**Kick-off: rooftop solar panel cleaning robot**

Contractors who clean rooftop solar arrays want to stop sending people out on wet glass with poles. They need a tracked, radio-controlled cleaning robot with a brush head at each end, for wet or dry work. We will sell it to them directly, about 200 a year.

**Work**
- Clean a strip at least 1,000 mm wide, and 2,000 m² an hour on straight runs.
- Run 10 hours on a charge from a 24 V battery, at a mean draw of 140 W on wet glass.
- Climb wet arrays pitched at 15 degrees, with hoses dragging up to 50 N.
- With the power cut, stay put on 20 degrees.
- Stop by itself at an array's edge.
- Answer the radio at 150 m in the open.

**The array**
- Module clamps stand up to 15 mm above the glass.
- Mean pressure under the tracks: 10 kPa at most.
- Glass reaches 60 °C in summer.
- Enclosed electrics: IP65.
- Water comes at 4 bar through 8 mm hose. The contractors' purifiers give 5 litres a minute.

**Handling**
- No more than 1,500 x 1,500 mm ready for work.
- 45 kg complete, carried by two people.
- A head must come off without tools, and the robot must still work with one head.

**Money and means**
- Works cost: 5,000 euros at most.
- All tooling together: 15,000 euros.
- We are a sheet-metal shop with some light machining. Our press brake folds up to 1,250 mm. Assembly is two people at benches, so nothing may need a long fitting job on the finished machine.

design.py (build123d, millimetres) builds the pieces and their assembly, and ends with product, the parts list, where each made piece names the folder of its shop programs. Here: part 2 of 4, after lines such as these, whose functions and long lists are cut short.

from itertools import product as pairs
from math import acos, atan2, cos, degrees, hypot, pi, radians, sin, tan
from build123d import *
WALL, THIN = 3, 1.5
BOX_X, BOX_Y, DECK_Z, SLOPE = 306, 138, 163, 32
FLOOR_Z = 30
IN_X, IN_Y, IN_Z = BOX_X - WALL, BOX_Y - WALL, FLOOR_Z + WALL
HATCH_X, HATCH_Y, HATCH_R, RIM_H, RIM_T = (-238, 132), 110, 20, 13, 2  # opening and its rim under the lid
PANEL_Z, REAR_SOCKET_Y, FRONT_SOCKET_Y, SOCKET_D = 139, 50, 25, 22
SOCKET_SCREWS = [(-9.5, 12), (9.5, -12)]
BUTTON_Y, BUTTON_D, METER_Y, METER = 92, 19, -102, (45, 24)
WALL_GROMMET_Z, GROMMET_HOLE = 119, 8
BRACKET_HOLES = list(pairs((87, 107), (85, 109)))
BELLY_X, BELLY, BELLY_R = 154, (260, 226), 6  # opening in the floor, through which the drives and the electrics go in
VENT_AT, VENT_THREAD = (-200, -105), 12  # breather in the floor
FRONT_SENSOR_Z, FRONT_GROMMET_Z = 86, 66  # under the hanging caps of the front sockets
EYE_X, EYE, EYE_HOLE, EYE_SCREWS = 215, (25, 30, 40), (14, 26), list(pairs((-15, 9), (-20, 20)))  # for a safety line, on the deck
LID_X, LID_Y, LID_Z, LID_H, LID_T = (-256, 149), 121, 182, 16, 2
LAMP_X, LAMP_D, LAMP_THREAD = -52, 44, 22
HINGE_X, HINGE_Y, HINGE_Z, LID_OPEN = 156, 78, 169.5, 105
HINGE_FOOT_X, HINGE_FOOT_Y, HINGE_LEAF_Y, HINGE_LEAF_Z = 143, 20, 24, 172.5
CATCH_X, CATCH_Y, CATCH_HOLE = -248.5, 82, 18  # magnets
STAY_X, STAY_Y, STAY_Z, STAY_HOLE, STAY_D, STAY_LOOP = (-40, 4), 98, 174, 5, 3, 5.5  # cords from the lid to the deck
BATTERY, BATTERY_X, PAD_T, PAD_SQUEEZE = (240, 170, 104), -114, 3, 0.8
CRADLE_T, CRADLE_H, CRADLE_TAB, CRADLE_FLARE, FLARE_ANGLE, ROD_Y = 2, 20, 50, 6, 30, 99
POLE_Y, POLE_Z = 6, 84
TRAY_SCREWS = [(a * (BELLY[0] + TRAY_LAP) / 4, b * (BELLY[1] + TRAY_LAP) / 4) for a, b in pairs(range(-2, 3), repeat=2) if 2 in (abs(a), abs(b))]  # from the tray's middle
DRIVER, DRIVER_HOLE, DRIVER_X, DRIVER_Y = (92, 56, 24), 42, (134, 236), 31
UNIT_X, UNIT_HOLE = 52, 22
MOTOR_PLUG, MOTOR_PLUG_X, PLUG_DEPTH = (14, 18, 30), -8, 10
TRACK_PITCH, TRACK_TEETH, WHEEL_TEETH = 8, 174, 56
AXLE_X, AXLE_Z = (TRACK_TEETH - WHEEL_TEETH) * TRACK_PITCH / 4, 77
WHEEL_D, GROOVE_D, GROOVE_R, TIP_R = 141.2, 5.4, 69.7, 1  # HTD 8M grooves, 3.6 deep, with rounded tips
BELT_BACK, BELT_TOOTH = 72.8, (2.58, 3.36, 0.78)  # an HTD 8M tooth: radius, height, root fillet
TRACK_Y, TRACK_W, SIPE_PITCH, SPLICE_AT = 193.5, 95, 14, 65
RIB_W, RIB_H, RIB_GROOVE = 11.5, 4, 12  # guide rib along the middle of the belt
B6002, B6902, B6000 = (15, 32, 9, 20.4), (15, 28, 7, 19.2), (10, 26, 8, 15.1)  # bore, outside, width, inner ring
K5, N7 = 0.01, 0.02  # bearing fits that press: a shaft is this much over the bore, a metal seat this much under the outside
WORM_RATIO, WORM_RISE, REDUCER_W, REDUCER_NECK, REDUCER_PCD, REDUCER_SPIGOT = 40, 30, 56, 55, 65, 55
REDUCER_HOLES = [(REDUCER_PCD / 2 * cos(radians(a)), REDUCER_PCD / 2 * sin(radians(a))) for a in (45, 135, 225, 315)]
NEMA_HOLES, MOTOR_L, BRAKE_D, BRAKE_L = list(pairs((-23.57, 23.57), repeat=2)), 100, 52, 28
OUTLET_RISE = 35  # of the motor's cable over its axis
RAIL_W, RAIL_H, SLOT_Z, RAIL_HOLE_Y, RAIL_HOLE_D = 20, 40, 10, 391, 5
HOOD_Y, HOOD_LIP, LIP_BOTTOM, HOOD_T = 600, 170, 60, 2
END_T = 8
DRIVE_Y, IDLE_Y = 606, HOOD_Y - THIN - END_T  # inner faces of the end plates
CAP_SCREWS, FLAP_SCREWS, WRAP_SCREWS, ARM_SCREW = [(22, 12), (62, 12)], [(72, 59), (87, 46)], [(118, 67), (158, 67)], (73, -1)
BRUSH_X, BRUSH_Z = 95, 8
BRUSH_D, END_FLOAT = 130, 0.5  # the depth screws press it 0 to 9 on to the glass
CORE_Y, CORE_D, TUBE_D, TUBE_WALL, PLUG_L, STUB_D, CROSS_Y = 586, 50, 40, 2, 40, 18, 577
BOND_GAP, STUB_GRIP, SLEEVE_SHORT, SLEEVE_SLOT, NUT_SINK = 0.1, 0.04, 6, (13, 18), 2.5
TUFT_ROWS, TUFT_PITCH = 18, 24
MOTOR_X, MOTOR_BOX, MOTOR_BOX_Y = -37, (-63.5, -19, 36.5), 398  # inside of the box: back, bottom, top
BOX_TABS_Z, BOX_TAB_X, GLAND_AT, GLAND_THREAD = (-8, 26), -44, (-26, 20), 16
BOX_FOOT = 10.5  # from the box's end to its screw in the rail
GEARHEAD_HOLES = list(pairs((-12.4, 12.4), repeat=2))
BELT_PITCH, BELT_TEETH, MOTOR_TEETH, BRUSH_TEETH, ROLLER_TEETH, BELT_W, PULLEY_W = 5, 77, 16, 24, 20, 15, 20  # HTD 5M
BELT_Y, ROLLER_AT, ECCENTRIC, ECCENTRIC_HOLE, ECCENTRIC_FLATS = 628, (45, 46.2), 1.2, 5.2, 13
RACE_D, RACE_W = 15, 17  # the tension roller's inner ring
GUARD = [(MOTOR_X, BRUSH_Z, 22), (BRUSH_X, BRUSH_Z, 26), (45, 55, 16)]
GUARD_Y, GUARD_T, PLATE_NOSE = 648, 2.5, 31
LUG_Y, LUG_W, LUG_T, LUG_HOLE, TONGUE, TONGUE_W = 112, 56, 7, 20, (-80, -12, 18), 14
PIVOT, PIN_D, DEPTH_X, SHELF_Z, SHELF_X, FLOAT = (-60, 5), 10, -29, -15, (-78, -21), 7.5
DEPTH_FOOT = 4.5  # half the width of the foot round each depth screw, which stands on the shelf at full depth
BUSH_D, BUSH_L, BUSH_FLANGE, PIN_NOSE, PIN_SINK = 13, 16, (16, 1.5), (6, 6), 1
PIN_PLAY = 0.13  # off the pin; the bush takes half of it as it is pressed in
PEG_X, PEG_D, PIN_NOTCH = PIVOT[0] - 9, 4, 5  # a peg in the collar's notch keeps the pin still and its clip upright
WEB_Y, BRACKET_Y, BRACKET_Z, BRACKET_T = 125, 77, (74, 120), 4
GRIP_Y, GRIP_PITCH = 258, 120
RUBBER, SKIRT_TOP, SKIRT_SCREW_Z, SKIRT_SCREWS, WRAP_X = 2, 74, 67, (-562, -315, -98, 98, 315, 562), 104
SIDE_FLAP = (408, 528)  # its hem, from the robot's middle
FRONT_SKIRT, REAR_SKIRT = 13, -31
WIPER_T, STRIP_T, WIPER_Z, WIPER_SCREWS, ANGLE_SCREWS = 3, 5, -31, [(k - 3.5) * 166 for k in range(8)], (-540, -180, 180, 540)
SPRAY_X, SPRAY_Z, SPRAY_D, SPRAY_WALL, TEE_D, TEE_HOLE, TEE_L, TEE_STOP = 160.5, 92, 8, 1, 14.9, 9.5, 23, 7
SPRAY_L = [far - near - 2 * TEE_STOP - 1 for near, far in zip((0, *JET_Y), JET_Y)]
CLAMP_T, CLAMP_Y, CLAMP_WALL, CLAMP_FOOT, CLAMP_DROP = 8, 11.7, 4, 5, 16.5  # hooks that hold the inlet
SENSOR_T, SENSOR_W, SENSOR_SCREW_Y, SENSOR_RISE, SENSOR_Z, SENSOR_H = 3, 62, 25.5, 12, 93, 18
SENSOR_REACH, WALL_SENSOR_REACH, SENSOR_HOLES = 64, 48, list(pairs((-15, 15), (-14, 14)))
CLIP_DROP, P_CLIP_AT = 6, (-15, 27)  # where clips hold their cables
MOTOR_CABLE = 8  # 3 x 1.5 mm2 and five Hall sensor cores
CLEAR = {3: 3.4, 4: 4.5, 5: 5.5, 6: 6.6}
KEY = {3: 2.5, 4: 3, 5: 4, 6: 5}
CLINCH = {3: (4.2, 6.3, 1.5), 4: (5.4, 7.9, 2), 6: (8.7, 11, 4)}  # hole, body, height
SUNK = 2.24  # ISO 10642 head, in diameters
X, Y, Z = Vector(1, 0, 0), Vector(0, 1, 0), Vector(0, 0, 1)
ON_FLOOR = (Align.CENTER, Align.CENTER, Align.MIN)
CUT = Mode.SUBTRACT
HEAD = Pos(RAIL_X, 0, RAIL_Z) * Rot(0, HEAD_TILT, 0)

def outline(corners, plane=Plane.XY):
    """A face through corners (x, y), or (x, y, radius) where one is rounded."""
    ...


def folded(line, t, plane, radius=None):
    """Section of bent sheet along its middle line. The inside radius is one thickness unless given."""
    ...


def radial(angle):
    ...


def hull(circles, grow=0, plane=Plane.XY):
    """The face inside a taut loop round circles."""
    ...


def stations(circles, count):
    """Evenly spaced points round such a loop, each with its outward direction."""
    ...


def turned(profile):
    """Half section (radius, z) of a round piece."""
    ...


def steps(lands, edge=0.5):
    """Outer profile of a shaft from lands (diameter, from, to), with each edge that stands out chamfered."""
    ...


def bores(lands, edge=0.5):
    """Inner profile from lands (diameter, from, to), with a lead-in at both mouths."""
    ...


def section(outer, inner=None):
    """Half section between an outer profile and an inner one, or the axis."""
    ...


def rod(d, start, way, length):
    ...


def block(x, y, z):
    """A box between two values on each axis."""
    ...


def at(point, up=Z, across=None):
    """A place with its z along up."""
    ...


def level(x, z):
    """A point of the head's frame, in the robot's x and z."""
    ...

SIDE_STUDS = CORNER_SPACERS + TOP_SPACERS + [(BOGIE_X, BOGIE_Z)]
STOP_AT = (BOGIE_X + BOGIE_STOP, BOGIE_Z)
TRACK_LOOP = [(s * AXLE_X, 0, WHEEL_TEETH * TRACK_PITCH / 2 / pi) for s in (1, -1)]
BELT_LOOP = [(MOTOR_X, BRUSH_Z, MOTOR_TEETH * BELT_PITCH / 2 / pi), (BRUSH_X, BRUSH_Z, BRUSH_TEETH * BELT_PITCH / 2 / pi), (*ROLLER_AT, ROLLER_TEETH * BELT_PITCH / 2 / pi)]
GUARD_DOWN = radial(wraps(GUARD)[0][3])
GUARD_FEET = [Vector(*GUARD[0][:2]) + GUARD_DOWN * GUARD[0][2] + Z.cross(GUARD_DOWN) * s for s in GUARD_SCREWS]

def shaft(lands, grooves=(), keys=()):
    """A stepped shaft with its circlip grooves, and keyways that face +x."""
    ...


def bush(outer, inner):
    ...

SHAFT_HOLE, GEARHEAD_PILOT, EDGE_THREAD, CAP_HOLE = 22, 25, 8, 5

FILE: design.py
def make_motor_box():
    (back, bottom, top), t, screw_y = MOTOR_BOX, THIN, -DRIVE_Y - END_T / 2
    with BuildPart() as box:
        line = [(-RAIL_W / 2 - 0.5, bottom - t / 2), (back - t / 2, bottom - t / 2), (back - t / 2, top + t / 2), (12, top + t / 2)]
        extrude(folded(line, t, Plane.XZ.offset(MOTOR_BOX_Y)), amount=DRIVE_Y - MOTOR_BOX_Y)
        over_plate = (-DRIVE_Y - END_T, -DRIVE_Y)
        add([block((back - t, back), over_plate, (z - 6, z + 6)) for z in BOX_TABS_Z] + [block((BOX_TAB_X - 6, BOX_TAB_X + 6), over_plate, (top, top + t))])
        add([rod(CLEAR[3], (back, screw_y, z), -X, t) for z in BOX_TABS_Z] + [rod(CLEAR[3], (BOX_TAB_X, screw_y, top), Z, t)], mode=CUT)
    return box.part


def make_motor_box_end():
    """Its foot is screwed to the rail's lower slot."""
    (back, bottom, top), rail, t = MOTOR_BOX, -RAIL_W / 2, THIN
    root, front, foot_top = rail - 2 * t, rail - 0.5, -2
    with BuildPart() as end:
        extrude(outline([(back, bottom, t), (root - 1, bottom), (root - 1, foot_top + 2), (front, foot_top + 2), (front, 23), (9, 23), (12, top), (back, top, t)]), amount=t)
        extrude(folded([(root - 1, t / 2), (rail - t / 2, t / 2), (rail - t / 2, -BOX_FOOT - 7.5)], t, Plane.XZ.offset(-foot_top)), amount=foot_top - bottom)
        add([rod(GLAND_THREAD + 0.3, GLAND_AT, Z, t), rod(CLEAR[5], (rail, -SLOT_Z, -BOX_FOOT), -X, t)], mode=CUT)
    return end.part


GUARD_DEPTH = GUARD_Y - DRIVE_Y
GUARD_DRAFT = 1.5
GUARD_HOLES = [(p + Z * (END_T / 2), CLEAR[3]) for p in GUARD_FEET] + [(GUARD_FEET[1] + Z * (GUARD_DEPTH - 10), 4)]  # screws and drain


def guard_form(inset):
    """The guard's outside, or what lies inset from it."""
    with BuildPart() as form:
        extrude(hull(GUARD, END_T / 2 * tan(radians(GUARD_DRAFT)) - inset), amount=GUARD_DEPTH - inset, taper=GUARD_DRAFT)
        fillet(form.edges().group_by(Axis.Z)[-1], 1.5 * GUARD_T - inset)
    return form.part


def guard_moulding():
    """z = 0 is the drive plate's inner face. Its skirt laps the plate's edge round the peak and underneath."""
    with BuildPart() as guard:
        add(guard_form(0))
        add(guard_form(GUARD_T), mode=CUT)
        for x, r in ((MOTOR_X, 57), (BRUSH_X, 38)):
            revolve(Pos(x, BRUSH_Z) * turned([(0, 0), (r + 0.5, 0), (r, END_T, 1.5), (0, END_T)]), Axis((x, BRUSH_Z, 0), Z), mode=CUT)
    return guard.part


def make_belt_guard():
    with BuildPart() as guard:
        add(guard_moulding())
        add([rod(d, p + GUARD_DOWN, -GUARD_DOWN, 2 * GUARD_T) for p, d in GUARD_HOLES], mode=CUT)
    return guard.part


ECCENTRIC_SLEEVE = [(15, 0, BELT_Y - 8.5 - DRIVE_Y - END_T), (10 + K5, BELT_Y - 8.5 - DRIVE_Y - END_T, BELT_Y + 8.5 - DRIVE_Y - END_T)]


def make_eccentric():
    """Turned about its screw by a spanner, it tensions the brush belt."""
    with BuildPart() as sleeve:
        add(shaft(ECCENTRIC_SLEEVE))
        add([block((-10, 10), (s * ECCENTRIC_FLATS / 2, s * 10), ECCENTRIC_SLEEVE[0][1:]) for s in (-1, 1)], mode=CUT)
        with Locations((ECCENTRIC, 0)):
            Hole(ECCENTRIC_HOLE / 2)
    return sleeve.part


HOOD_SPACER = ([(10, 0, DRIVE_Y - HOOD_Y)], [(CLEAR[4], 0, DRIVE_Y - HOOD_Y)])
TUBE_PLUG = ([(TUBE_D - 2 * TUBE_WALL - 2 * BOND_GAP, 0, PLUG_L)], [(STUB_D, 0, PLUG_L)])
CROSS_HOLE = CLEAR[5]


def make_hood_spacer():
    return bush(*HOOD_SPACER)


def make_brush_tube():
    with BuildPart() as tube:
        Cylinder(TUBE_D / 2, 2 * CORE_Y)
        Hole(TUBE_D / 2 - TUBE_WALL)
        add([rod(CROSS_HOLE, (-TUBE_D, 0, s * CROSS_Y), X, 2 * TUBE_D) for s in (-1, 1)], mode=CUT)
    return tube.part


def make_tube_plug():
    """Pressed on to its stub and bonded into the tube with epoxy."""
    with BuildPart() as plug:
        revolve(section(steps(TUBE_PLUG[0]), bores(TUBE_PLUG[1])), Axis.Z)
        add(rod(CROSS_HOLE, (-TUBE_D, 0, PLUG_L - CORE_Y + CROSS_Y), X, 2 * TUBE_D), mode=CUT)
    return plug.part


# Stub shafts: z is the distance from the head's middle
IDLE_STUB = [(STUB_D + STUB_GRIP, CORE_Y - PLUG_L, IDLE_Y - END_FLOAT), (B6902[0] + K5, IDLE_Y - END_FLOAT, IDLE_Y - END_FLOAT + B6902[2])]
DRIVE_STUB = [(STUB_D + STUB_GRIP, CORE_Y - PLUG_L, DRIVE_Y), (B6902[0] + K5, DRIVE_Y, DRIVE_Y + B6902[2] + 1), (11.98, DRIVE_Y + B6902[2] + 1, BELT_Y + PULLEY_W / 2 + 2)]
STUB_KEY = (4, 16, BELT_Y, 12)


def stub(lands, keys=()):
    with BuildPart() as part:
        add(shaft(lands, keys=keys))
        add(rod(CROSS_HOLE, (-STUB_D, 0, CROSS_Y), X, 2 * STUB_D), mode=CUT)
    return part.part


def make_idle_stub():
    return stub(IDLE_STUB)


def make_drive_stub():
    return stub(DRIVE_STUB, [STUB_KEY])


def make_lug():
    face, (tail, low, high) = -RAIL_W / 2, TONGUE
    with BuildPart() as lug:
        add(block((face - LUG_T, face), (-LUG_W / 2, LUG_W / 2), (-RAIL_H / 2, RAIL_H / 2)))
        add(block((tail, face - LUG_T), (-TONGUE_W / 2, TONGUE_W / 2), (low, high)))
        add(block((DEPTH_X - DEPTH_FOOT, face - LUG_T), (-DEPTH_FOOT, DEPTH_FOOT), (SHELF_Z, low)))
        add([rod(CLEAR[5], (face, y, z), -X, LUG_T) for y, z in pairs((-LUG_HOLE, LUG_HOLE), (-SLOT_Z, SLOT_Z))], mode=CUT)
        add([rod(BUSH_D, (PIVOT[0], -LUG_W / 2, PIVOT[1]), Y, LUG_W), rod(6, (DEPTH_X, 0, SHELF_Z), Z, high - SHELF_Z)], mode=CUT)
    return lug.part


PIN_GRIP = WEB_Y - LUG_Y + TONGUE_W / 2 + 2  # from the collar to the R-clip
HEAD_PIN = [(8, -13, -3), (21, -3, 0), (PIN_D - PIN_PLAY, 0, PIN_GRIP + 3 + PIN_NOSE[1])]
PIN_PROFILE = steps(HEAD_PIN)[:-2] + [(HEAD_PIN[-1][0] / 2, PIN_GRIP + 3), (PIN_NOSE[0] / 2, HEAD_PIN[-1][2])]
RING_HOLE, CLIP_HOLE, RING_R = (3, -8.5), (2.5, PIN_GRIP), 12


def make_head_pin():
    """Its taper finds a lug that hangs 2 off; it is drawn by a ring, and kept by an R-clip."""
    with BuildPart() as pin:
        revolve(section(PIN_PROFILE), Axis.Z)
        with BuildSketch():
            with Locations((PEG_X - PIVOT[0] - PIN_NOTCH / 2, 0)):
                SlotCenterToCenter(PIN_NOTCH, PIN_NOTCH)
        extrude(amount=HEAD_PIN[1][1], mode=CUT)
        add([rod(d, Z * z - way * PIN_D, way, 2 * PIN_D) for (d, z), way in ((RING_HOLE, X), (CLIP_HOLE, Y))], mode=CUT)
    return pin.part


def spray_tube(length):
    with BuildPart() as tube:
        Cylinder(SPRAY_D / 2, length, align=ON_FLOOR)
        Hole(SPRAY_D / 2 - SPRAY_WALL)
    return tube.part


def make_inlet_tube():
    return spray_tube(SPRAY_L[0])


def make_middle_tube():
    return spray_tube(SPRAY_L[1])


def make_spray_tube():
    return spray_tube(SPRAY_L[2])


LIP_GAP = HOOD_LIP - HOOD_T - SPRAY_X


def make_inlet_clamp():
    """Hooks round the inlet tee, at the origin, and leads the hose's pull into the hood's lip; the tee can still swivel."""
    r, outer, back, low, tip = LIP_GAP, LIP_GAP + CLAMP_WALL, LIP_GAP - CLAMP_FOOT, -CLAMP_DROP - 5.5, 3
    with BuildPart() as clamp:
        extrude(outline([(r, low, 1), (r, -r, 1), (-r, -r, r), (-r, r, r), (tip, r, 1), (tip, outer, 1), (-outer, outer, outer), (-outer, -outer, outer), (back, -outer, 1), (back, low, 1)]), amount=CLAMP_T)
        add(rod(CLEAR[3], (back, -CLAMP_DROP, CLAMP_T / 2), X, CLAMP_FOOT), mode=CUT)
    return clamp.part


def sensor_bracket(reach):
    """Its flange stands on x = 0 with the screws at z = 0; the sensor hangs under the plate's far end."""
    t = SENSOR_T
    with BuildPart() as bracket:
        extrude(folded([(t / 2, 7), (t / 2, t / 2 - SENSOR_RISE), (reach, t / 2 - SENSOR_RISE)], t, Plane.XZ), amount=SENSOR_W / 2, both=True)
        fillet(bracket.edges().filter_by(Axis.Z).group_by(Axis.X)[-1], 9)
        add([rod(CLEAR[4], (0, s * SENSOR_SCREW_Y, 0), X, t) for s in (-1, 1)], mode=CUT)
        with Locations(*[(sensor_x(reach) + x, y, -SENSOR_RISE) for x, y in SENSOR_HOLES]):
            Hole(CLEAR[3] / 2, t)
    return bracket.part


def sensor_x(reach):
    return reach - 22


def make_hood_sensor_bracket():
    return sensor_bracket(SENSOR_REACH)


def make_wall_sensor_bracket():
    return sensor_bracket(WALL_SENSOR_REACH)


WIPER_Y, WIPER_X = IDLE_Y - 0.5, THIN - RAIL_W / 2


def wiper_holes(d):
    return [rod(d, (-RAIL_W, y, WIPER_Z), X, RAIL_W) for y in WIPER_SCREWS]


def make_squeegee_angle():
    x, z = (THIN - RAIL_W) / 2, -(RAIL_H + THIN) / 2
    with BuildPart() as angle:
        extrude(folded([(8, z), (x, z), (x, WIPER_Z - 8)], THIN, Plane.XZ), amount=WIPER_Y, both=True)
        add(wiper_holes(CLEAR[4]) + [rod(CLEAR[5], (0, y, -RAIL_H / 2), -Z, THIN) for y in ANGLE_SCREWS], mode=CUT)
    return angle.part


def make_squeegee():
    x, knee, leg, lean = WIPER_X + WIPER_T / 2, -58, 18.8, radians(50)
    with BuildPart() as blade:
        extrude(folded([(x, WIPER_Z + 6), (x, knee), (x - leg * sin(lean), knee - leg * cos(lean))], WIPER_T, Plane.XZ, 32), amount=WIPER_Y, both=True)
        add(wiper_holes(CLEAR[4]), mode=CUT)
    return blade.part


def make_squeegee_strip():
    """Clamps the blade from the brush's side."""
    with BuildPart() as strip:
        add(block((WIPER_X + WIPER_T, WIPER_X + WIPER_T + STRIP_T), (-WIPER_Y, WIPER_Y), (WIPER_Z - 8, WIPER_Z + 5)))
        add(wiper_holes(4), mode=CUT)
    return strip.part


def skirt(bottom, wrap_y):
    """Hangs from the hood's lip and wraps round the corner at wrap_y."""
    x, side = HOOD_LIP + RUBBER / 2, 1 if wrap_y > 0 else -1
    y = wrap_y + side * RUBBER / 2
    with BuildPart() as part:
        extrude(folded([(x, -side * HOOD_Y), (x, y), (WRAP_X, y)], RUBBER, Plane.XY.offset(bottom)), amount=SKIRT_TOP - bottom)
        add([rod(CLEAR[4], (HOOD_LIP, y, SKIRT_SCREW_Z), X, RUBBER) for y in SKIRT_SCREWS], mode=CUT)
        add([rod(CLEAR[4], (x, wrap_y, z), Y * side, RUBBER) for x, z in WRAP_SCREWS], mode=CUT)
    return part.part


def make_front_skirt():
    return skirt(FRONT_SKIRT, -HOOD_Y)


def make_rear_skirt():
    """Its wrap is cut away where the side flap flares out under it."""
    x, z = SIDE_FLAP[1] + 3, 40
    with BuildPart() as part:
        add(skirt(REAR_SKIRT, HOOD_Y + RUBBER))
        extrude(outline([(SIDE_FLAP[0], 0), (x, 0), (x, z, 5), (SIDE_FLAP[0], z)], Plane(HEAD.inverse() * Plane.XZ.offset(-HOOD_Y).location)), amount=-3 * RUBBER, mode=CUT)
    return part.part


def flap(side, corners, holes, span, knee, flare, hem, radius):
    """A rubber flap on a hood's end, in the robot's x and z: flat through corners, and flared out between span from knee down to hem."""
    y, top = side * (HOOD_Y + RUBBER / 2), knee + (radius + RUBBER) * tan(radians(flare) / 2) + 1
    with BuildPart() as part:
        extrude(outline([(span[0], top), *corners, (span[1], top)], Plane.XZ.offset(-y)), amount=RUBBER / 2, both=True)
        extrude(folded([(y, top), (y, knee), (y + side * (knee - hem) * tan(radians(flare)), hem)], RUBBER, Plane.YZ.offset(span[0]), radius), amount=span[1] - span[0])
        add([rod(CLEAR[4], (x, side * HOOD_Y, z), Y * side, RUBBER) for x, z in (level(*p) for p in holes)], mode=CUT)
    return part.part


def make_front_flap():
    """Its front edge runs out toward the hem."""
    corner, tip, hem = level(166, 78), 602, 28
    with BuildPart() as part:
        add(flap(1, [level(74, 50), (*level(80, 78), 6), corner, (tip, corner[1])], WRAP_SCREWS + FLAP_SCREWS[1:], (480, tip), 82, 24, hem, 12))
        extrude(outline([corner, (tip, hem - 2), (tip, corner[1])], Plane.XZ), amount=-2 * HOOD_Y, mode=CUT)
    return part.part


def make_side_flap():
    corners = [level(13, 22), (*level(44, 70), 8), level(166, 86), level(166, 56)]
    return flap(1, corners, WRAP_SCREWS + CAP_SCREWS + [ARM_SCREW], SIDE_FLAP, 30, 44, 3, 20)


def make_guard_flap():
    corners = [(410, 30), (*level(112, -14), 6), (*level(108, 26), 6), (*level(62, 40), 4), (*level(62, 78), 6), level(166, 78)]
    return flap(-1, corners, WRAP_SCREWS + FLAP_SCREWS, (410, 560), 13, 80, 3, 8)


# ================================================================ Bought: standard parts
def shank(m, length):
    return [(0, -length), (0.39 * m, -length), (m / 2, 0.11 * m - length)]


def key_socket(flats, top, depth):
    return Solid.extrude(Face(Wire.make_polygon([radial(k * pi / 3) * (flats / 3**0.5) + Z * top for k in range(6)])), -Z * depth)


def make_button_screw(m, length):
    r, h = {3: 2.85, 4: 3.8, 5: 4.75, 6: 5.25}[m], 0.55 * m
    with BuildPart() as screw:
        revolve(turned([*shank(m, length), (m / 2, 0), (r, 0), (r, 0.15 * h), (0.9 * r, 0.4 * h), (0.42 * r, h), (0, h)]), Axis.Z)
        add(key_socket(KEY[m] * 0.8, h, 0.6 * h), mode=CUT)
    return screw.part


def make_cap_screw(m, length):
    r = {3: 2.75, 4: 3.5, 5: 4.25, 6: 5}[m]
    with BuildPart() as screw:
        revolve(turned([*shank(m, length), (m / 2, 0), (r, 0), (r, 0.9 * m), (0.9 * r, m), (0, m)]), Axis.Z)
        add(key_socket(KEY[m], m, 0.55 * m), mode=CUT)
    return screw.part


def make_sunk_screw(m, length):
    r = SUNK * m / 2
    with BuildPart() as screw:
        revolve(turned([*shank(m, length), (m / 2, m / 2 - r), (r, 0), (0, 0)]), Axis.Z)
        add(key_socket(KEY[m] * 0.8, 0, 0.4 * m), mode=CUT)
    return screw.part


def make_hex_screw(m, length):
    flats, height = {5: (8, 3.5), 6: (10, 4)}[m]
    with BuildPart() as screw:
        revolve(turned([*shank(m, length), (m / 2, 0), (0, 0)]), Axis.Z)
        with BuildSketch():
            RegularPolygon(flats / 2, 6, major_radius=False)
        extrude(amount=height)
    return screw.part


def make_set_screw(m, length):
    with BuildPart() as screw:
        revolve(turned([*shank(m, length), (m / 2, 0), (0, 0)]), Axis.Z)
        add(key_socket(m / 2, 0, 0.4 * length), mode=CUT)
    return screw.part


def make_stud(m, length):
    """Self-clinching; its head lies flush in the sheet, at z = 0."""
    with BuildPart() as stud:
        revolve(turned([(r, -z) for r, z in [*shank(m, length), (m / 2, 0), (0, 0)]]), Axis.Z)
    return stud.part


def make_nut(m, flats, height, collar=0):
    with BuildPart() as nut:
        with BuildSketch():
            RegularPolygon(flats / 2, 6, major_radius=False)
        extrude(amount=height)
        if collar:
            Cylinder(0.46 * flats, height + collar, align=ON_FLOOR)
        Hole(m / 2)
    return nut.part


def make_ring(bore, *lands):
    """Washers, clinch nuts, standoffs, seals and the like, from lands (diameter, from, to)."""
    with BuildPart() as ring:
        revolve(section([(d / 2, z) for d, z0, z1 in lands for z in (z0, z1)], [(bore / 2, lands[0][1]), (bore / 2, lands[-1][2])]), Axis.Z)
    return ring.part


def make_clinch_nut(m):
    hole, body, height = CLINCH[m]
    return make_ring(m, (hole, -0.9, 0), (body, 0, height))


def make_inner_ring(bearing):
    return make_ring(bearing[0], (bearing[3], 0, bearing[2]))


def make_outer_ring(bearing):
    return make_ring(bearing[3] + 0.5, (bearing[1], 0, bearing[2]))


def make_circlip(groove, outside, t, gap):
    with BuildPart() as clip:
        add(make_ring(groove, (outside, 0, t)))
        add(block((0, outside), (-gap / 2, gap / 2), (0, t)), mode=CUT)
    return clip.part


def make_torus(bore, cord):
    with BuildPart() as ring:
        Torus((bore + cord) / 2, cord / 2)
    return ring.part


def make_r_clip():
    """Its straight leg lies along x, through the pin at the origin."""
    with BuildPart() as clip:
        with BuildLine():
            FilletPolyline((12, 0), (-26, 0), (-26, 10), (-16, 10), (-7, 2.6), (0, 7.2), (7, 2.6), (13, 7), radius=3)
        with BuildSketch(Plane.YZ.offset(12)):
            Circle(1)
        sweep()
    return clip.part


def make_key(width, length):
    with BuildPart() as key:
        with BuildSketch():
            SlotOverall(length, width)
        extrude(amount=width)
    return key.part


def make_t_nut():
    """z = 0 is the rail's face; the slot runs along y."""
    half = [(2.9, -0.5), (2.9, -1.8), (5, -1.8), (5, -3.4), (3.4, -5)]
    with BuildPart() as nut:
        extrude(outline(half + [(-x, z) for x, z in half[::-1]], Plane.XZ), amount=5, both=True)
        Hole(2.5)
    return nut.part


def make_gland():
    with BuildPart() as gland:
        add(make_ring(10, (GLAND_THREAD, -8, 0), (15.2, 0, 5.5), (21.2, 5.5, 20), (17.5, 20, 25)))
        add(make_nut(10, 19, 3.5))
    return gland.part


def make_grommet(panel):
    return make_ring(4.5, (11, -panel - 1.5, -panel), (GROMMET_HOLE, -panel, 0), (11, 0, 1.5))


def make_p_clip():
    """Its eye lies under a hood screw, at the origin."""
    x, z = P_CLIP_AT[0], P_CLIP_AT[1] - RAIL_H / 2 - HOOD_T
    with BuildPart() as clip:
        add([block((x, 0), (-5, 5), (0, 1)), rod(10, (0, 0, 0), Z, 1), rod(2 * z + 0.2, (x, -5, z), Y, 10)])
        add([rod(2 * z - 2, (x, -5, z), Y, 10), rod(5.3, (0, 0, 0), Z, 1)], mode=CUT)
    return clip.part


def make_cable_clip():
    """Sticks under a sheet at z = 0; the cable runs along x."""
    with BuildPart() as clip:
        add([block((-9, 9), (-9, 9), (-1.5, 0)), block((-4, 4), (-2, 2), (-CLIP_DROP, 0)), rod(7.4, (-4, 0, -CLIP_DROP), X, 8)])
        add(rod(5, (-4, 0, -CLIP_DROP), X, 8), mode=CUT)
    return clip.part


# ================================================================ Bought: tracks, belts and drives
def toothed_belt(loop, teeth, land, back, width, tooth_r, tooth_h, root_r=0):
    """An HTD belt about its pitch line: land and back are measured from that line."""
    with BuildPart() as belt:
        with BuildSketch():
            add(hull(loop, back))
            add(hull(loop, -land), mode=CUT)
            with Locations(*[Plane(p - out * land, x_dir=Z.cross(out), z_dir=Z).location for p, out in stations(loop, teeth)]):
                if root_r:
                    foot, sunk = tooth_r + root_r, 0.01
                    half = [(foot, -back), (foot, -sunk), (tooth_r, -sunk, root_r), (tooth_r, tooth_h, tooth_r)]
                    add(outline(half + [(-x, *rest) for x, *rest in half[::-1]]))
                else:
                    with Locations((0, tooth_h - tooth_r)):
                        Circle(tooth_r)
        extrude(amount=width / 2, both=True)
    return belt.part


def make_track_belt():
    land = TRACK_LOOP[0][2] - WHEEL_D / 2 - 0.05
    with BuildPart() as belt:
        add(toothed_belt(TRACK_LOOP, TRACK_TEETH, land, BELT_BACK - TRACK_LOOP[0][2], TRACK_W, *BELT_TOOTH))
        extrude(hull(TRACK_LOOP) - hull(TRACK_LOOP, -land - RIB_H), amount=RIB_W / 2, both=True)
    return belt.part


def make_track_tread():
    """The soft facing, with crossed sipes and the seam of its splice."""
    pitch_r = TRACK_LOOP[0][2]
    with BuildPart() as tread:
        extrude(hull(TRACK_LOOP, AXLE_Z - pitch_r) - hull(TRACK_LOOP, BELT_BACK - pitch_r), amount=TRACK_W / 2, both=True)
        skin = Solid.extrude(Pos(0, 0, -TRACK_W) * (hull(TRACK_LOOP, AXLE_Z + 1 - pitch_r) - hull(TRACK_LOOP, AXLE_Z - 1 - pitch_r)).face(), Z * 2 * TRACK_W)
        count = 2 * round((4 * AXLE_X + 2 * pi * AXLE_Z) / SIPE_PITCH / 2)
        for hand in (1, -1):
            blades = [Plane(p + out * 1.5 + Z * 2.2, x_dir=Z * 1.5 + Z.cross(out) * hand, z_dir=out) * Solid.make_box(130, 1, 24, Plane((-65, -0.5, -20)))
                      for p, out in stations([(x, z, AXLE_Z) for x, z, _ in TRACK_LOOP], count)]
            add([cut for blade in blades for cut in (blade & skin).solids()], mode=CUT)
        add(Pos(AXLE_X, 0) * Rot(0, 0, SPLICE_AT) * block((AXLE_Z - 0.6, AXLE_Z + 1), (-0.8, 0.8), (-TRACK_W, TRACK_W)), mode=CUT)
    return tread.part


def make_brush_belt():
    return toothed_belt(BELT_LOOP, BELT_TEETH, 0.55, 1.15, BELT_W, 1.45, 2.06)


def tooth_phase(wheel):
    """The angle at which a tooth of the brush belt lies in that pulley."""
    x, z, r = BELT_LOOP[wheel]
    return next(degrees(atan2(out.Y, out.X)) for p, out in stations(BELT_LOOP, BELT_TEETH)[1:] if (p - Vector(x, z) - out * r).length < 1e-6)


def pulley_teeth(teeth):
    """The section of an HTD 5M pulley with a groove toward +x, and its outside radius."""
    r = teeth * BELT_PITCH / 2 / pi - 0.58
    with BuildSketch() as toothed:
        Circle(r)
        with PolarLocations(r - 0.55, teeth):
            Circle(1.65, mode=CUT)
    return toothed.sketch, r


def make_belt_roller():
    """It runs on the belt's toothed side, so it has teeth too."""
    with BuildPart() as roller:
        extrude(pulley_teeth(ROLLER_TEETH)[0], amount=RACE_W)
        Hole(RACE_D / 2 + 0.05)
    return roller.part


def make_pulley(teeth, bore):
    """HTD 5M with two flanges, a DIN 6885 keyway toward +x and a set screw opposite."""
    (toothed, r), key = pulley_teeth(teeth), round(bore / 3)
    with BuildPart() as pulley:
        extrude(toothed, amount=PULLEY_W / 2 - 1.5, both=True)
        add([rod(2 * r + 5, (0, 0, s * PULLEY_W / 2), Z * -s, 1.5) for s in (-1, 1)])
        Hole(bore / 2)
        add([block((0, bore / 2 + key / 2 - 0.1), (-key / 2, key / 2), (-PULLEY_W, PULLEY_W)), rod(4, (0, 0, 0), -X, r + 1)], mode=CUT)
    return pulley.part


def make_reducer_case():
    """Output along z, worm along x."""
    w, neck = REDUCER_W / 2, -REDUCER_NECK
    with BuildPart() as case:
        extrude(outline([(-40, -40, 10), (40, -40, 10), (40, 57, 12), (-40, 57, 4)]), amount=w - 4, both=True)
        Cylinder(38, REDUCER_W)
        Cylinder(REDUCER_SPIGOT / 2 - 0.02, REDUCER_W + 4)
        add([rod(44, (neck, WORM_RISE, 0), X, 20), block((neck, neck + 8), (WORM_RISE - 28.5, WORM_RISE + 28.5), (-28.5, 28.5))])
        add([rod(25.06, (0, 0, -w - 2), Z, 2 * w + 4), rod(44, (0, 0, -9), Z, 18), rod(18.06, (neck, WORM_RISE, 0), X, 89), rod(38.2, (neck, WORM_RISE, 0), X, 2)], mode=CUT)
        add([rod(6, (x, y, s * w), Z * -s, 13) for x, y in REDUCER_HOLES for s in (-1, 1)] + [rod(4, (neck, WORM_RISE + y, z), X, 8) for y, z in NEMA_HOLES], mode=CUT)
    return case.part


COVER_T = 5.5

def make_reducer_cover():
    """Shuts the free end of the hollow output; z = 0 is the case's face."""
    with BuildPart() as cover:
        Cylinder(41, COVER_T, align=ON_FLOOR)
        add([rod(REDUCER_SPIGOT + 0.2, (0, 0, 0), Z, 2.2), rod(40, (0, 0, 0), Z, 4)], mode=CUT)
        with Locations(*[(x, y, COVER_T) for x, y in REDUCER_HOLES[::2]]):
            CounterSinkHole(CLEAR[6] / 2, SUNK * 6 / 2, counter_sink_angle=90)
    return cover.part


def make_reducer_wheel():
    with BuildPart() as wheel:
        add(make_ring(14, (25, -31.5, -8.8), (41, -8.8, 8.8), (25, 8.8, 31.5)))
        add(block((0, 9.3), (-2.5, 2.5), (-32, 32)), mode=CUT)
    return wheel.part


def make_reducer_worm():
    """z = 0 is the input flange; the bore has a flat for the motor's shaft."""
    with BuildPart() as worm:
        add(rod(18, (0, 0, 2.5), Z, 86.3))
        add(rod(8, (0, 0, 0), Z, 24) - block((3.5, 5), (-5, 5), (0, 24)), mode=CUT)
    return worm.part


def make_travel_motor():
    """Flange, stator, Hall sensor cap and cable outlet; z = 0 is the flange's face."""
    with BuildPart() as motor:
        with BuildSketch():
            RectangleRounded(57, 57, 4)
        extrude(amount=-5)
        add(make_ring(8.06, (50, -MOTOR_L + 3, -88), (56, -88, -76), (57, -76, -16), (56, -16, -5), (38.1, -5, 1.6)))
        add([rod(50, (0, 0, -MOTOR_L), Z, 3), block((-9, 9), (20, OUTLET_RISE + 8), (2 - MOTOR_L, 20 - MOTOR_L))])
        add([rod(8.06, (0, 0, -6), Z, 8), rod(29, (0, 0, -78), Z, 64)], mode=CUT)
        with Locations(*NEMA_HOLES):
            Hole(CLEAR[4] / 2)
    return motor.part


def make_travel_rotor():
    with BuildPart() as rotor:
        revolve(section(steps([(8, -94, -77.8), (28, -77.8, -14.2), (8, -14.2, 21)])), Axis.Z)
        add(block((3.5, 5), (-5, 5), (2.2, 22)), mode=CUT)
    return rotor.part


BRUSH_MOTOR_L = 168


def make_brush_gearmotor():
    """Planetary head, motor and Hall sensor cap; z = 0 is its face."""
    with BuildPart() as motor:
        revolve(section(steps([(42, -BRUSH_MOTOR_L, -154), (48, -154, -54), (45, -54, -46), (48, -46, 0), (GEARHEAD_PILOT, 0, 2)])), Axis.Z)
        add([rod(10.06, (0, 0, -20), Z, 23), rod(26, (0, 0, -26), Z, 8)] + [rod(4, p, -Z, 10) for p in GEARHEAD_HOLES], mode=CUT)
    return motor.part


def make_brush_output():
    """Planet carrier and keyed shaft."""
    middle = BELT_Y - DRIVE_Y
    with BuildPart() as output:
        revolve(section(steps([(25.6, -25.9, -18.1), (10, -18.1, middle + PULLEY_W / 2 + 1)])), Axis.Z)
        add(block((3, 6.2), (-1.5, 1.5), (middle - 8, middle + 8)))
    return output.part


def make_bristle_sleeve():
    """Rows of nylon tufts in a PP core, each row half a pitch on from the last. The lowest end on the glass, which bends them by 9.
    It is bolted at the drive end, with the nut sunk into the core; the other end is short and slotted, so that it can grow along the tube."""
    root, tip, count = CORE_D / 2 - 1, BRUSH_D / 2, 2 * CROSS_Y // TUFT_PITCH
    slot, growth = SLEEVE_SLOT
    with BuildPart() as sleeve:
        add(rod(CORE_D, (0, 0, CORE_Y), -Z, 2 * CORE_Y - SLEEVE_SHORT))
        combs = []
        for shift in (-TUFT_PITCH / 4, TUFT_PITCH / 4):
            middles = [(k - (count - 1) / 2) * TUFT_PITCH + shift for k in range(count)]
            tufts = [p for z in middles for p in ((root + 3, z - 4), (tip, z - 11), (tip, z + 11), (root + 3, z + 4))]
            combs.append(Solid.extrude(outline([(root, middles[0] - 4), *tufts, (root, middles[-1] + 4)], Plane.XZ.offset(2)), Y * 4))
        add([Rot(0, 0, 360 * k / TUFT_ROWS) * combs[k % 2] for k in range(TUFT_ROWS)])
        add([rod(12, (CORE_D / 2, 0, CROSS_Y), X, tip), rod(slot, (NUT_SINK - CORE_D / 2, 0, CROSS_Y), -X, tip), block((-BRUSH_D, BRUSH_D), (-slot / 2, slot / 2), (-CORE_Y, growth - CROSS_Y))], mode=CUT)
        add([rod(TUBE_D + 0.6, (0, 0, -CORE_Y), Z, 2 * CORE_Y), rod(CROSS_HOLE, (-CORE_D, 0, CROSS_Y), X, 2 * CORE_D)], mode=CUT)
        split(bisect_by=Plane((HEAD * at((BRUSH_X, 0, BRUSH_Z), -Y) * Rot(0, 0, tooth_phase(1))).inverse()))
    return sleeve.part


# ================================================================ Bought: fittings
def make_grip(m):
    """A bridge handle along y, standing on z = 0."""
    end, foot = GRIP_PITCH / 2 + 11, GRIP_PITCH / 2 - 14
    with BuildPart() as grip:
        extrude(outline([(-end, 0), (-foot, 0), (6 - foot, 29, 7), (foot - 6, 29, 7), (foot, 0), (end, 0), (end, 14, 4), (foot + 2, 40, 16), (-foot - 2, 40, 16), (-end, 14, 4)], Plane.YZ), amount=10, both=True)
        chamfer([e for f in grip.faces().filter_by(Axis.X) for e in f.edges() if e.center().Z > 0.1], 1.5)
        for s in (-1, 1):
            add([block((-6.5, 6.5), (s * (end - 4), s * (foot + 5)), (LUG_T, 45)), rod(CLEAR[m], (0, s * GRIP_PITCH / 2, 0), Z, LUG_T)], mode=CUT)
    return grip.part


KNUCKLE_D = 9.6


def make_hinge_foot():
    """The fixed leaf with its pin; the origin is on the pin."""
    deck = DECK_Z - HINGE_Z
    with BuildPart() as leaf:
        add(block((HINGE_FOOT_X - 5 - HINGE_X, 0), (-26, 26), (deck, deck + 1.5)))
        for s in (-1, 1):
            add([rod(KNUCKLE_D, (0, s * 8.2, 0), Y * s, 10), block((-3, 3), (s * 8.2, s * 18.2), (deck, 0))])
        add(rod(4, (0, -18, 0), Y, 36))
        with Locations(*[(HINGE_FOOT_X - HINGE_X, s * HINGE_FOOT_Y) for s in (-1, 1)]):
            Hole(CLEAR[3] / 2)
    return leaf.part


def make_hinge_leaf():
    face = LID_X[1] - HINGE_X
    with BuildPart() as leaf:
        add([block((face, face + 2), (-31, 31), (-2.5, 11.5)), rod(KNUCKLE_D, (0, -8, 0), Y, 16), block((face, 0), (-8, 8), (-2.5, 3))])
        add([rod(4.1, (0, -8, 0), Y, 16)] + [rod(CLEAR[3], (face, s * HINGE_LEAF_Y, HINGE_LEAF_Z - HINGE_Z), X, 2) for s in (-1, 1)], mode=CUT)
    return leaf.part


def make_lid_stay():
    """A cord tied at each end, as it hangs with the lid shut. It is taut when the lid is open, and takes a hand's push off the hinges."""
    (x0, x1), z0, z1 = STAY_X, STAY_Z - (STAY_HOLE - STAY_D) / 2 - 0.1 - STAY_LOOP, DECK_Z - WALL / 2
    opened = Vector(x0 - HINGE_X, 0, STAY_Z - HINGE_Z).rotate(Axis.Y, LID_OPEN) + Vector(HINGE_X, 0, HINGE_Z)
    r = (x1 - x0) / 2
    low = (STAY_Z + z1 + pi * r - (opened - Vector(x1, 0, z1)).length) / 2
    with BuildPart() as stay:
        with BuildLine(Plane.XZ):
            Line((x0, z0 - STAY_LOOP), (x0, low))
            ThreePointArc((x0, low), (x0 + r, low - r), (x1, low))
            Line((x1, low), (x1, z1 - STAY_LOOP))
        with BuildSketch(Plane((x0, 0, z0 - STAY_LOOP))):
            Circle(STAY_D / 2 - 0.05)
        sweep()
        with Locations(at((x0, 0, z0), X), at((x1, 0, z1), X)):
            Torus(STAY_LOOP, STAY_D / 2)
    return stay.part


STRIKER_T = 2


def make_magnet_catch():
    with BuildPart() as catch:
        Box(7, 2 * CATCH_HOLE + 8, 2, align=ON_FLOOR)
        Box(7, 2 * CATCH_HOLE - 9, LID_Z - LID_T - STRIKER_T - DECK_Z, align=ON_FLOOR)
        with Locations((0, -CATCH_HOLE), (0, CATCH_HOLE)):
            Hole(CLEAR[3] / 2)
    return catch.part


def make_box(*size):
    with BuildPart() as box:
        Box(*size, align=ON_FLOOR)
    return box.part


def push_in_fitting(ways, eyes=True):
    """8 mm ports along y and one toward -z, with fixing eyes in its corners."""
    with BuildPart() as fitting:
        Sphere(TEE_D / 2)
        for way in [Y * s for s in ways] + [-Z]:
            add([rod(TEE_D, way * 2, way, TEE_L - 6), rod(10.5, (0, 0, 0), way, TEE_L)])
        if eyes:
            add([rod(7.4, (-LIP_GAP, s * TEE_HOLE, -TEE_HOLE), X, 2 * LIP_GAP) for s in ways])
            add([rod(3.2, (-8, s * TEE_HOLE, -TEE_HOLE), X, 16) for s in ways], mode=CUT)
        for way in [Y * s for s in ways] + [-Z]:
            add([rod(SPRAY_D - 0.08, way * TEE_STOP, way, TEE_L), rod(SPRAY_D - 2 - abs(way.Z) / 2, way * -2, way, TEE_L)], mode=CUT)
    return fitting.part


def make_inlet_tee():
    return push_in_fitting((-1, 1), eyes=False)


def make_tee():
    return push_in_fitting((-1, 1))


def make_elbow():
    return push_in_fitting((-1,))


def make_nozzle():
    """A flat of its hexagon lies against the hood's lip, and keeps its slit, and so its fan, along the brush."""
    with BuildPart() as nozzle:
        add([rod(7, (0, 0, -TEE_L - 12), Z, 4), rod(SPRAY_D, (0, 0, -TEE_L - 2), Z, TEE_L + 2 - TEE_STOP)])
        with BuildSketch(Plane.XY.offset(-TEE_L - 8)):
            RegularPolygon(TEE_D / 2, 6, major_radius=False, rotation=30)
        extrude(amount=6)
        add([rod(5, (0, 0, -TEE_STOP), -Z, TEE_L), rod(1.2, (0, 0, -TEE_STOP), -Z, 2 * TEE_L), block((-0.5, 0.5), (-4, 4), (-TEE_L - 12, -TEE_L - 10.5))], mode=CUT)
    return nozzle.part


# ================================================================ Bought: electrics
SEAL_T, PLUG_L_OVERALL = 1.5, 58


def make_socket():
    """z = 0 is the panel; its flange stands on the cap's gasket."""
    with BuildPart() as socket:
        with BuildSketch(Plane.XY.offset(SEAL_T)):
            RectangleRounded(26, 31, 3.5)
        extrude(amount=3)
        add(rod(SOCKET_D - 0.2, (0, 0, -20), Z, 23))
        add(rod(17, (0, 0, -8), Z, 20), mode=CUT)
        with Locations(*SOCKET_SCREWS):
            Hole(CLEAR[3] / 2)
    return socket.part


def make_plug_shell():
    with BuildPart() as shell:
        revolve(turned([(0, -8), (8.5, -8), (8.5, 4.5), (11, 4.5), (11, 7), (14.5, 7), (14.5, 24), (12.5, 38), (8, 38), (8, 46), (0, 46)]), Axis.Z)
        add(block((-5, 5), (8, 15), (8, 30)))
        add([rod(1.6, radial(radians(90 + s * a)) * 14.3 + Z * 9, Z, 14) for s in (-1, 1) for a in (38, 54, 70)])
    return shell.part


def make_plug_latch():
    with BuildPart() as latch:
        with BuildSketch(Plane.XZ.offset(-15)):
            with Locations((0, 24)):
                RectangleRounded(9, 11, 2.5)
        extrude(amount=-2.5)
    return latch.part


def make_plug_nut():
    with BuildPart() as nut:
        revolve(turned([(8, 38), (11, 38), (11, 51, 4), (6, PLUG_L_OVERALL), (MOTOR_CABLE / 2 + 0.1, PLUG_L_OVERALL), (MOTOR_CABLE / 2 + 0.1, 46), (8, 46)]), Axis.Z)
    return nut.part


def make_dust_cap(bend):
    """Gasket, strap and cap in one. The socket squeezes the gasket a sixth; the strap hangs plumb from a panel that leans by bend."""
    knee, drop, t = -SLOPE / 2**0.5 - 0.5, 12 if bend else 18, SEAL_T
    way = Vector(0, -cos(radians(bend)), -sin(radians(bend)))
    end = Vector(0, knee, t / 2) + way * drop
    out = way.cross(X)
    with BuildPart() as cap:
        with BuildSketch():
            RectangleRounded(26, 31, 3.5)
        extrude(amount=t + 0.3)
        extrude(folded([(-15, t / 2), *([(knee, t / 2)] if bend else []), (end.Y, end.Z)], t, Plane.YZ, 6), amount=2.5, both=True)
        add(rod(24, end + way * 10 - out * (t / 2), out, 9))
        add(rod(16, end + way * 10 + out * 2, out, 9), mode=CUT)
        add([rod(SOCKET_D, (0, 0, 0), Z, 2 * t)] + [rod(CLEAR[3], p, Z, 2 * t) for p in SOCKET_SCREWS], mode=CUT)
    return cap.part


def make_round(*lands, edge=0.8):
    with BuildPart() as part:
        revolve(section(steps(lands, edge)), Axis.Z)
    return part.part


def make_lamp_dome():
    r = LAMP_D / 2 - 0.5
    with BuildPart() as dome:
        revolve(turned([(0, 10), (r, 10), (r, 36, r - 0.5), (0, 36)]), Axis.Z)
    return dome.part


def make_meter():
    w, h = METER[0] / 2, METER[1] / 2
    with BuildPart() as meter:
        Box(2 * w + 4, 2 * h + 5, 2.5, align=ON_FLOOR)
        add(block((-w, w), (-h, h), (-21, 0)))
        add(block((4 - w, w - 4), (3 - h, h - 3), (2, 3)), mode=CUT)
        for s in (-1, 1):
            extrude(outline([(s * (w - 1), -WALL), (s * (w + 0.7), -WALL), (s * (w - 1), -12)], Plane.XZ), amount=4, both=True)
            add(block((s * (w - 1.2), s * (w - 3)), (-h, h), (-18, -0.5)), mode=CUT)
    return meter.part


def make_sensor():
    """z = 0 is its back; the two transducers look toward +z."""
    with BuildPart() as sensor:
        with BuildSketch():
            RectangleRounded(40, 36, 5)
        extrude(amount=SENSOR_H - 2)
        add([rod(15, (0, s * 8.5, 0), Z, SENSOR_H) for s in (-1, 1)])
        add([rod(3, p, Z, 8) for p in SENSOR_HOLES], mode=CUT)
    return sensor.part


BATTERY_SOCKET = Vector(BATTERY[0] / 2, 0, POLE_Z)


def make_battery():
    with BuildPart() as pack:
        Box(*BATTERY, align=ON_FLOOR)
        fillet(pack.edges().filter_by(Axis.Z), 8)
        chamfer(pack.edges().group_by(Axis.Z)[-1], 3)
        add([at(BATTERY_SOCKET + Vector(-10, s * POLE_Y), X) * make_box(9.94, 9.94, 10) for s in (-1, 1)], mode=CUT)
        add([block((-45, 45), (s * BATTERY[1] / 2, s * (BATTERY[1] / 2 - 12)), (BATTERY[2] - 32, BATTERY[2] - 10)) for s in (-1, 1)], mode=CUT)  # finger grips
    return pack.part


def make_driver():
    """A potted driver on its base plate, with a terminal strip along +y."""
    length, width, height = DRIVER
    with BuildPart() as driver:
        Box(length, width, 3, align=ON_FLOOR)
        add([block((-37, 37), (-width / 2, 14), (0, height)), block((-34, 34), (16, 26), (0, 16))])
        add([block((x - 1, x + 1), (-24, 10), (height - 4, height)) for x in range(-30, 31, 6)], mode=CUT)
        with Locations((-DRIVER_HOLE, 0), (DRIVER_HOLE, 0)):
            Hole(CLEAR[3] / 2)
    return driver.part


THREE, SIX = [(x, 0) for x in (-10, 0, 10)], list(pairs((-12, 0, 12), (-6, 6)))
UNITS = {"fuse": (22, 22, THREE), "contactor": (34, 42, THREE), "plus": (22, 18, SIX), "minus": (22, 18, SIX), "receiver": (28, 14, THREE[::2]), "outlet": (22, 22, [])}  # width, height, terminals
TERMINAL_H = 6


def make_unit(kind):
    """A housing with two ears, and its terminals on top."""
    width, height, terminals = UNITS[kind]
    with BuildPart() as unit:
        Box(52, 18, 3, align=ON_FLOOR)
        Box(35, width, height, align=ON_FLOOR)
        for x, y in terminals:
            add(rod(7, (x, y, height), Z, TERMINAL_H))
        with Locations((-UNIT_HOLE, 0), (UNIT_HOLE, 0)):
            Hole(CLEAR[3] / 2)
    return unit.part


MOTOR_PLUG_Z = UNITS["outlet"][1] - PLUG_DEPTH


def make_motor_socket():
    with BuildPart() as socket:
        add(make_unit("outlet"))
        with Locations((MOTOR_PLUG_X, 0, MOTOR_PLUG_Z)):
            Box(MOTOR_PLUG[0] - 0.06, MOTOR_PLUG[1] - 0.06, PLUG_DEPTH, align=ON_FLOOR, mode=CUT)
    return socket.part


# ================================================================ Where each copy goes, what it is joined to, and in which order
PLACES, BODIES, JOINS = {}, {"chassis": []}, []


def fit(piece, body, *places):
    """Adds copies of a piece to a body, and gives their names."""
    known = PLACES.setdefault(piece, [])
    names = [f"{piece}-{len(known) + k + 1}" for k in range(len(places))]
    known += places
    BODIES.setdefault(body, []).extend(names)
    return names


def join(kind, some, others):
    JOINS.extend([a, b, kind] for a, b in (zip(some, others) if len(some) == len(others) else pairs(some, others)))


def put(names, *moves, **words):
    """A step of assembly; the moves lead from the piece's place outward."""
    if len(moves) == 1:
        words.update({"from": list(moves[0].normalized()), "travel": moves[0].length})
    elif moves:
        words["path"] = [list(move) for move in moves]
    return {"put": names, **words}


def group(name, steps, *moves):
    return [{"group": name, "steps": steps}, put(["@" + name], *moves)]


def rings(size, inner_body, outer_body, place):
    return fit(f"Bearing {size} inner", inner_body, place), fit(f"Bearing {size} outer", outer_body, place)


def hinge(name, on, point, axis, **words):
    return {"name": name, "type": "hinge", "on": on, "moves": name, "at": list(point), "axis": list(axis), **words}


JOINTS, COUPLES, STOPS, SLINGS, DRIVES, WATER = [], [], [], [], [], []
HERE, UP = Location(), Z * 220


def box_weldment():
    tub, deck, cradle = fit("Tub", "chassis", HERE), fit("Deck", "chassis", HERE), fit("Battery cradle", "chassis", Pos(BATTERY_X, 0, IN_Z))
    rims = fit("Rim half", "chassis", *[Pos(sum(HATCH_X) / 2, 0, DECK_Z) * Rot(0, 0, a) for a in (0, 180)])
    posts = fit("Standoff M5x16", "chassis", *[Pos(BATTERY_X, s * ROD_Y, FLOOR_Z) for s in (-1, 1)])
    stops = fit("Standoff M4x6", "chassis", *[at((BELLY_X + x, y, IN_Z), -Z) for x, y in TRAY_SCREWS])
    order = [put(tub), put(posts, -Z * 30), put(stops, UP)]
    for s in (-1, 1):
        studs = fit("Stud M6x20", "chassis", *[at((x, s * IN_Y, z), Y * s) for x, z in SIDE_STUDS]) + fit("Clinch nut M6", "chassis", at((STOP_AT[0], s * IN_Y, STOP_AT[1]), Y * -s))
        join("press", studs, tub)
        order += [put(studs, Y * (-40 * s), UP)]
    front, rear = (fit("Clinch nut M6", "chassis", *[at((e * IN_X, s * y, z), X * -e) for s in (-1, 1) for y, z in BRACKET_HOLES]) for e in (1, -1))
    rear += fit("Clinch nut M4", "chassis", *[at((-IN_X, s * SENSOR_SCREW_Y, PANEL_Z), X) for s in (-1, 1)])
    front += fit("Clinch nut M4", "chassis", *[at((IN_X, s * SENSOR_SCREW_Y, FRONT_SENSOR_Z), -X) for s in (-1, 1)])
    eye_nuts = fit("Clinch nut M6", "chassis", *[at((EYE_X + x, y, DECK_Z - WALL), -Z) for x, y in EYE_SCREWS])
    join("press", posts + stops, tub)
    join("press", front + rear + eye_nuts, deck)
    join("weld", deck + cradle, tub)  # TIG; the box's seams all round, then ground
    join("weld", rims, deck)
    join("weld", rims[:1], rims[1:])  # both butts, ground level for the gasket
    order += [put(cradle, UP), *group("deck", [put(deck), put(front, -X * 20, -UP), put(rear, X * 20, -UP), put(eye_nuts, -Z * 30), put(rims[:1], Z * 30), put(rims[1:], Z * 30)], UP)]
    return order + [put(fit("Breather", "chassis", at((*VENT_AT, FLOOR_Z), -Z)), -Z * 30), put(fit("Breather nut", "chassis", Pos(*VENT_AT, IN_Z)), Z * 50, Y * 30, UP)]
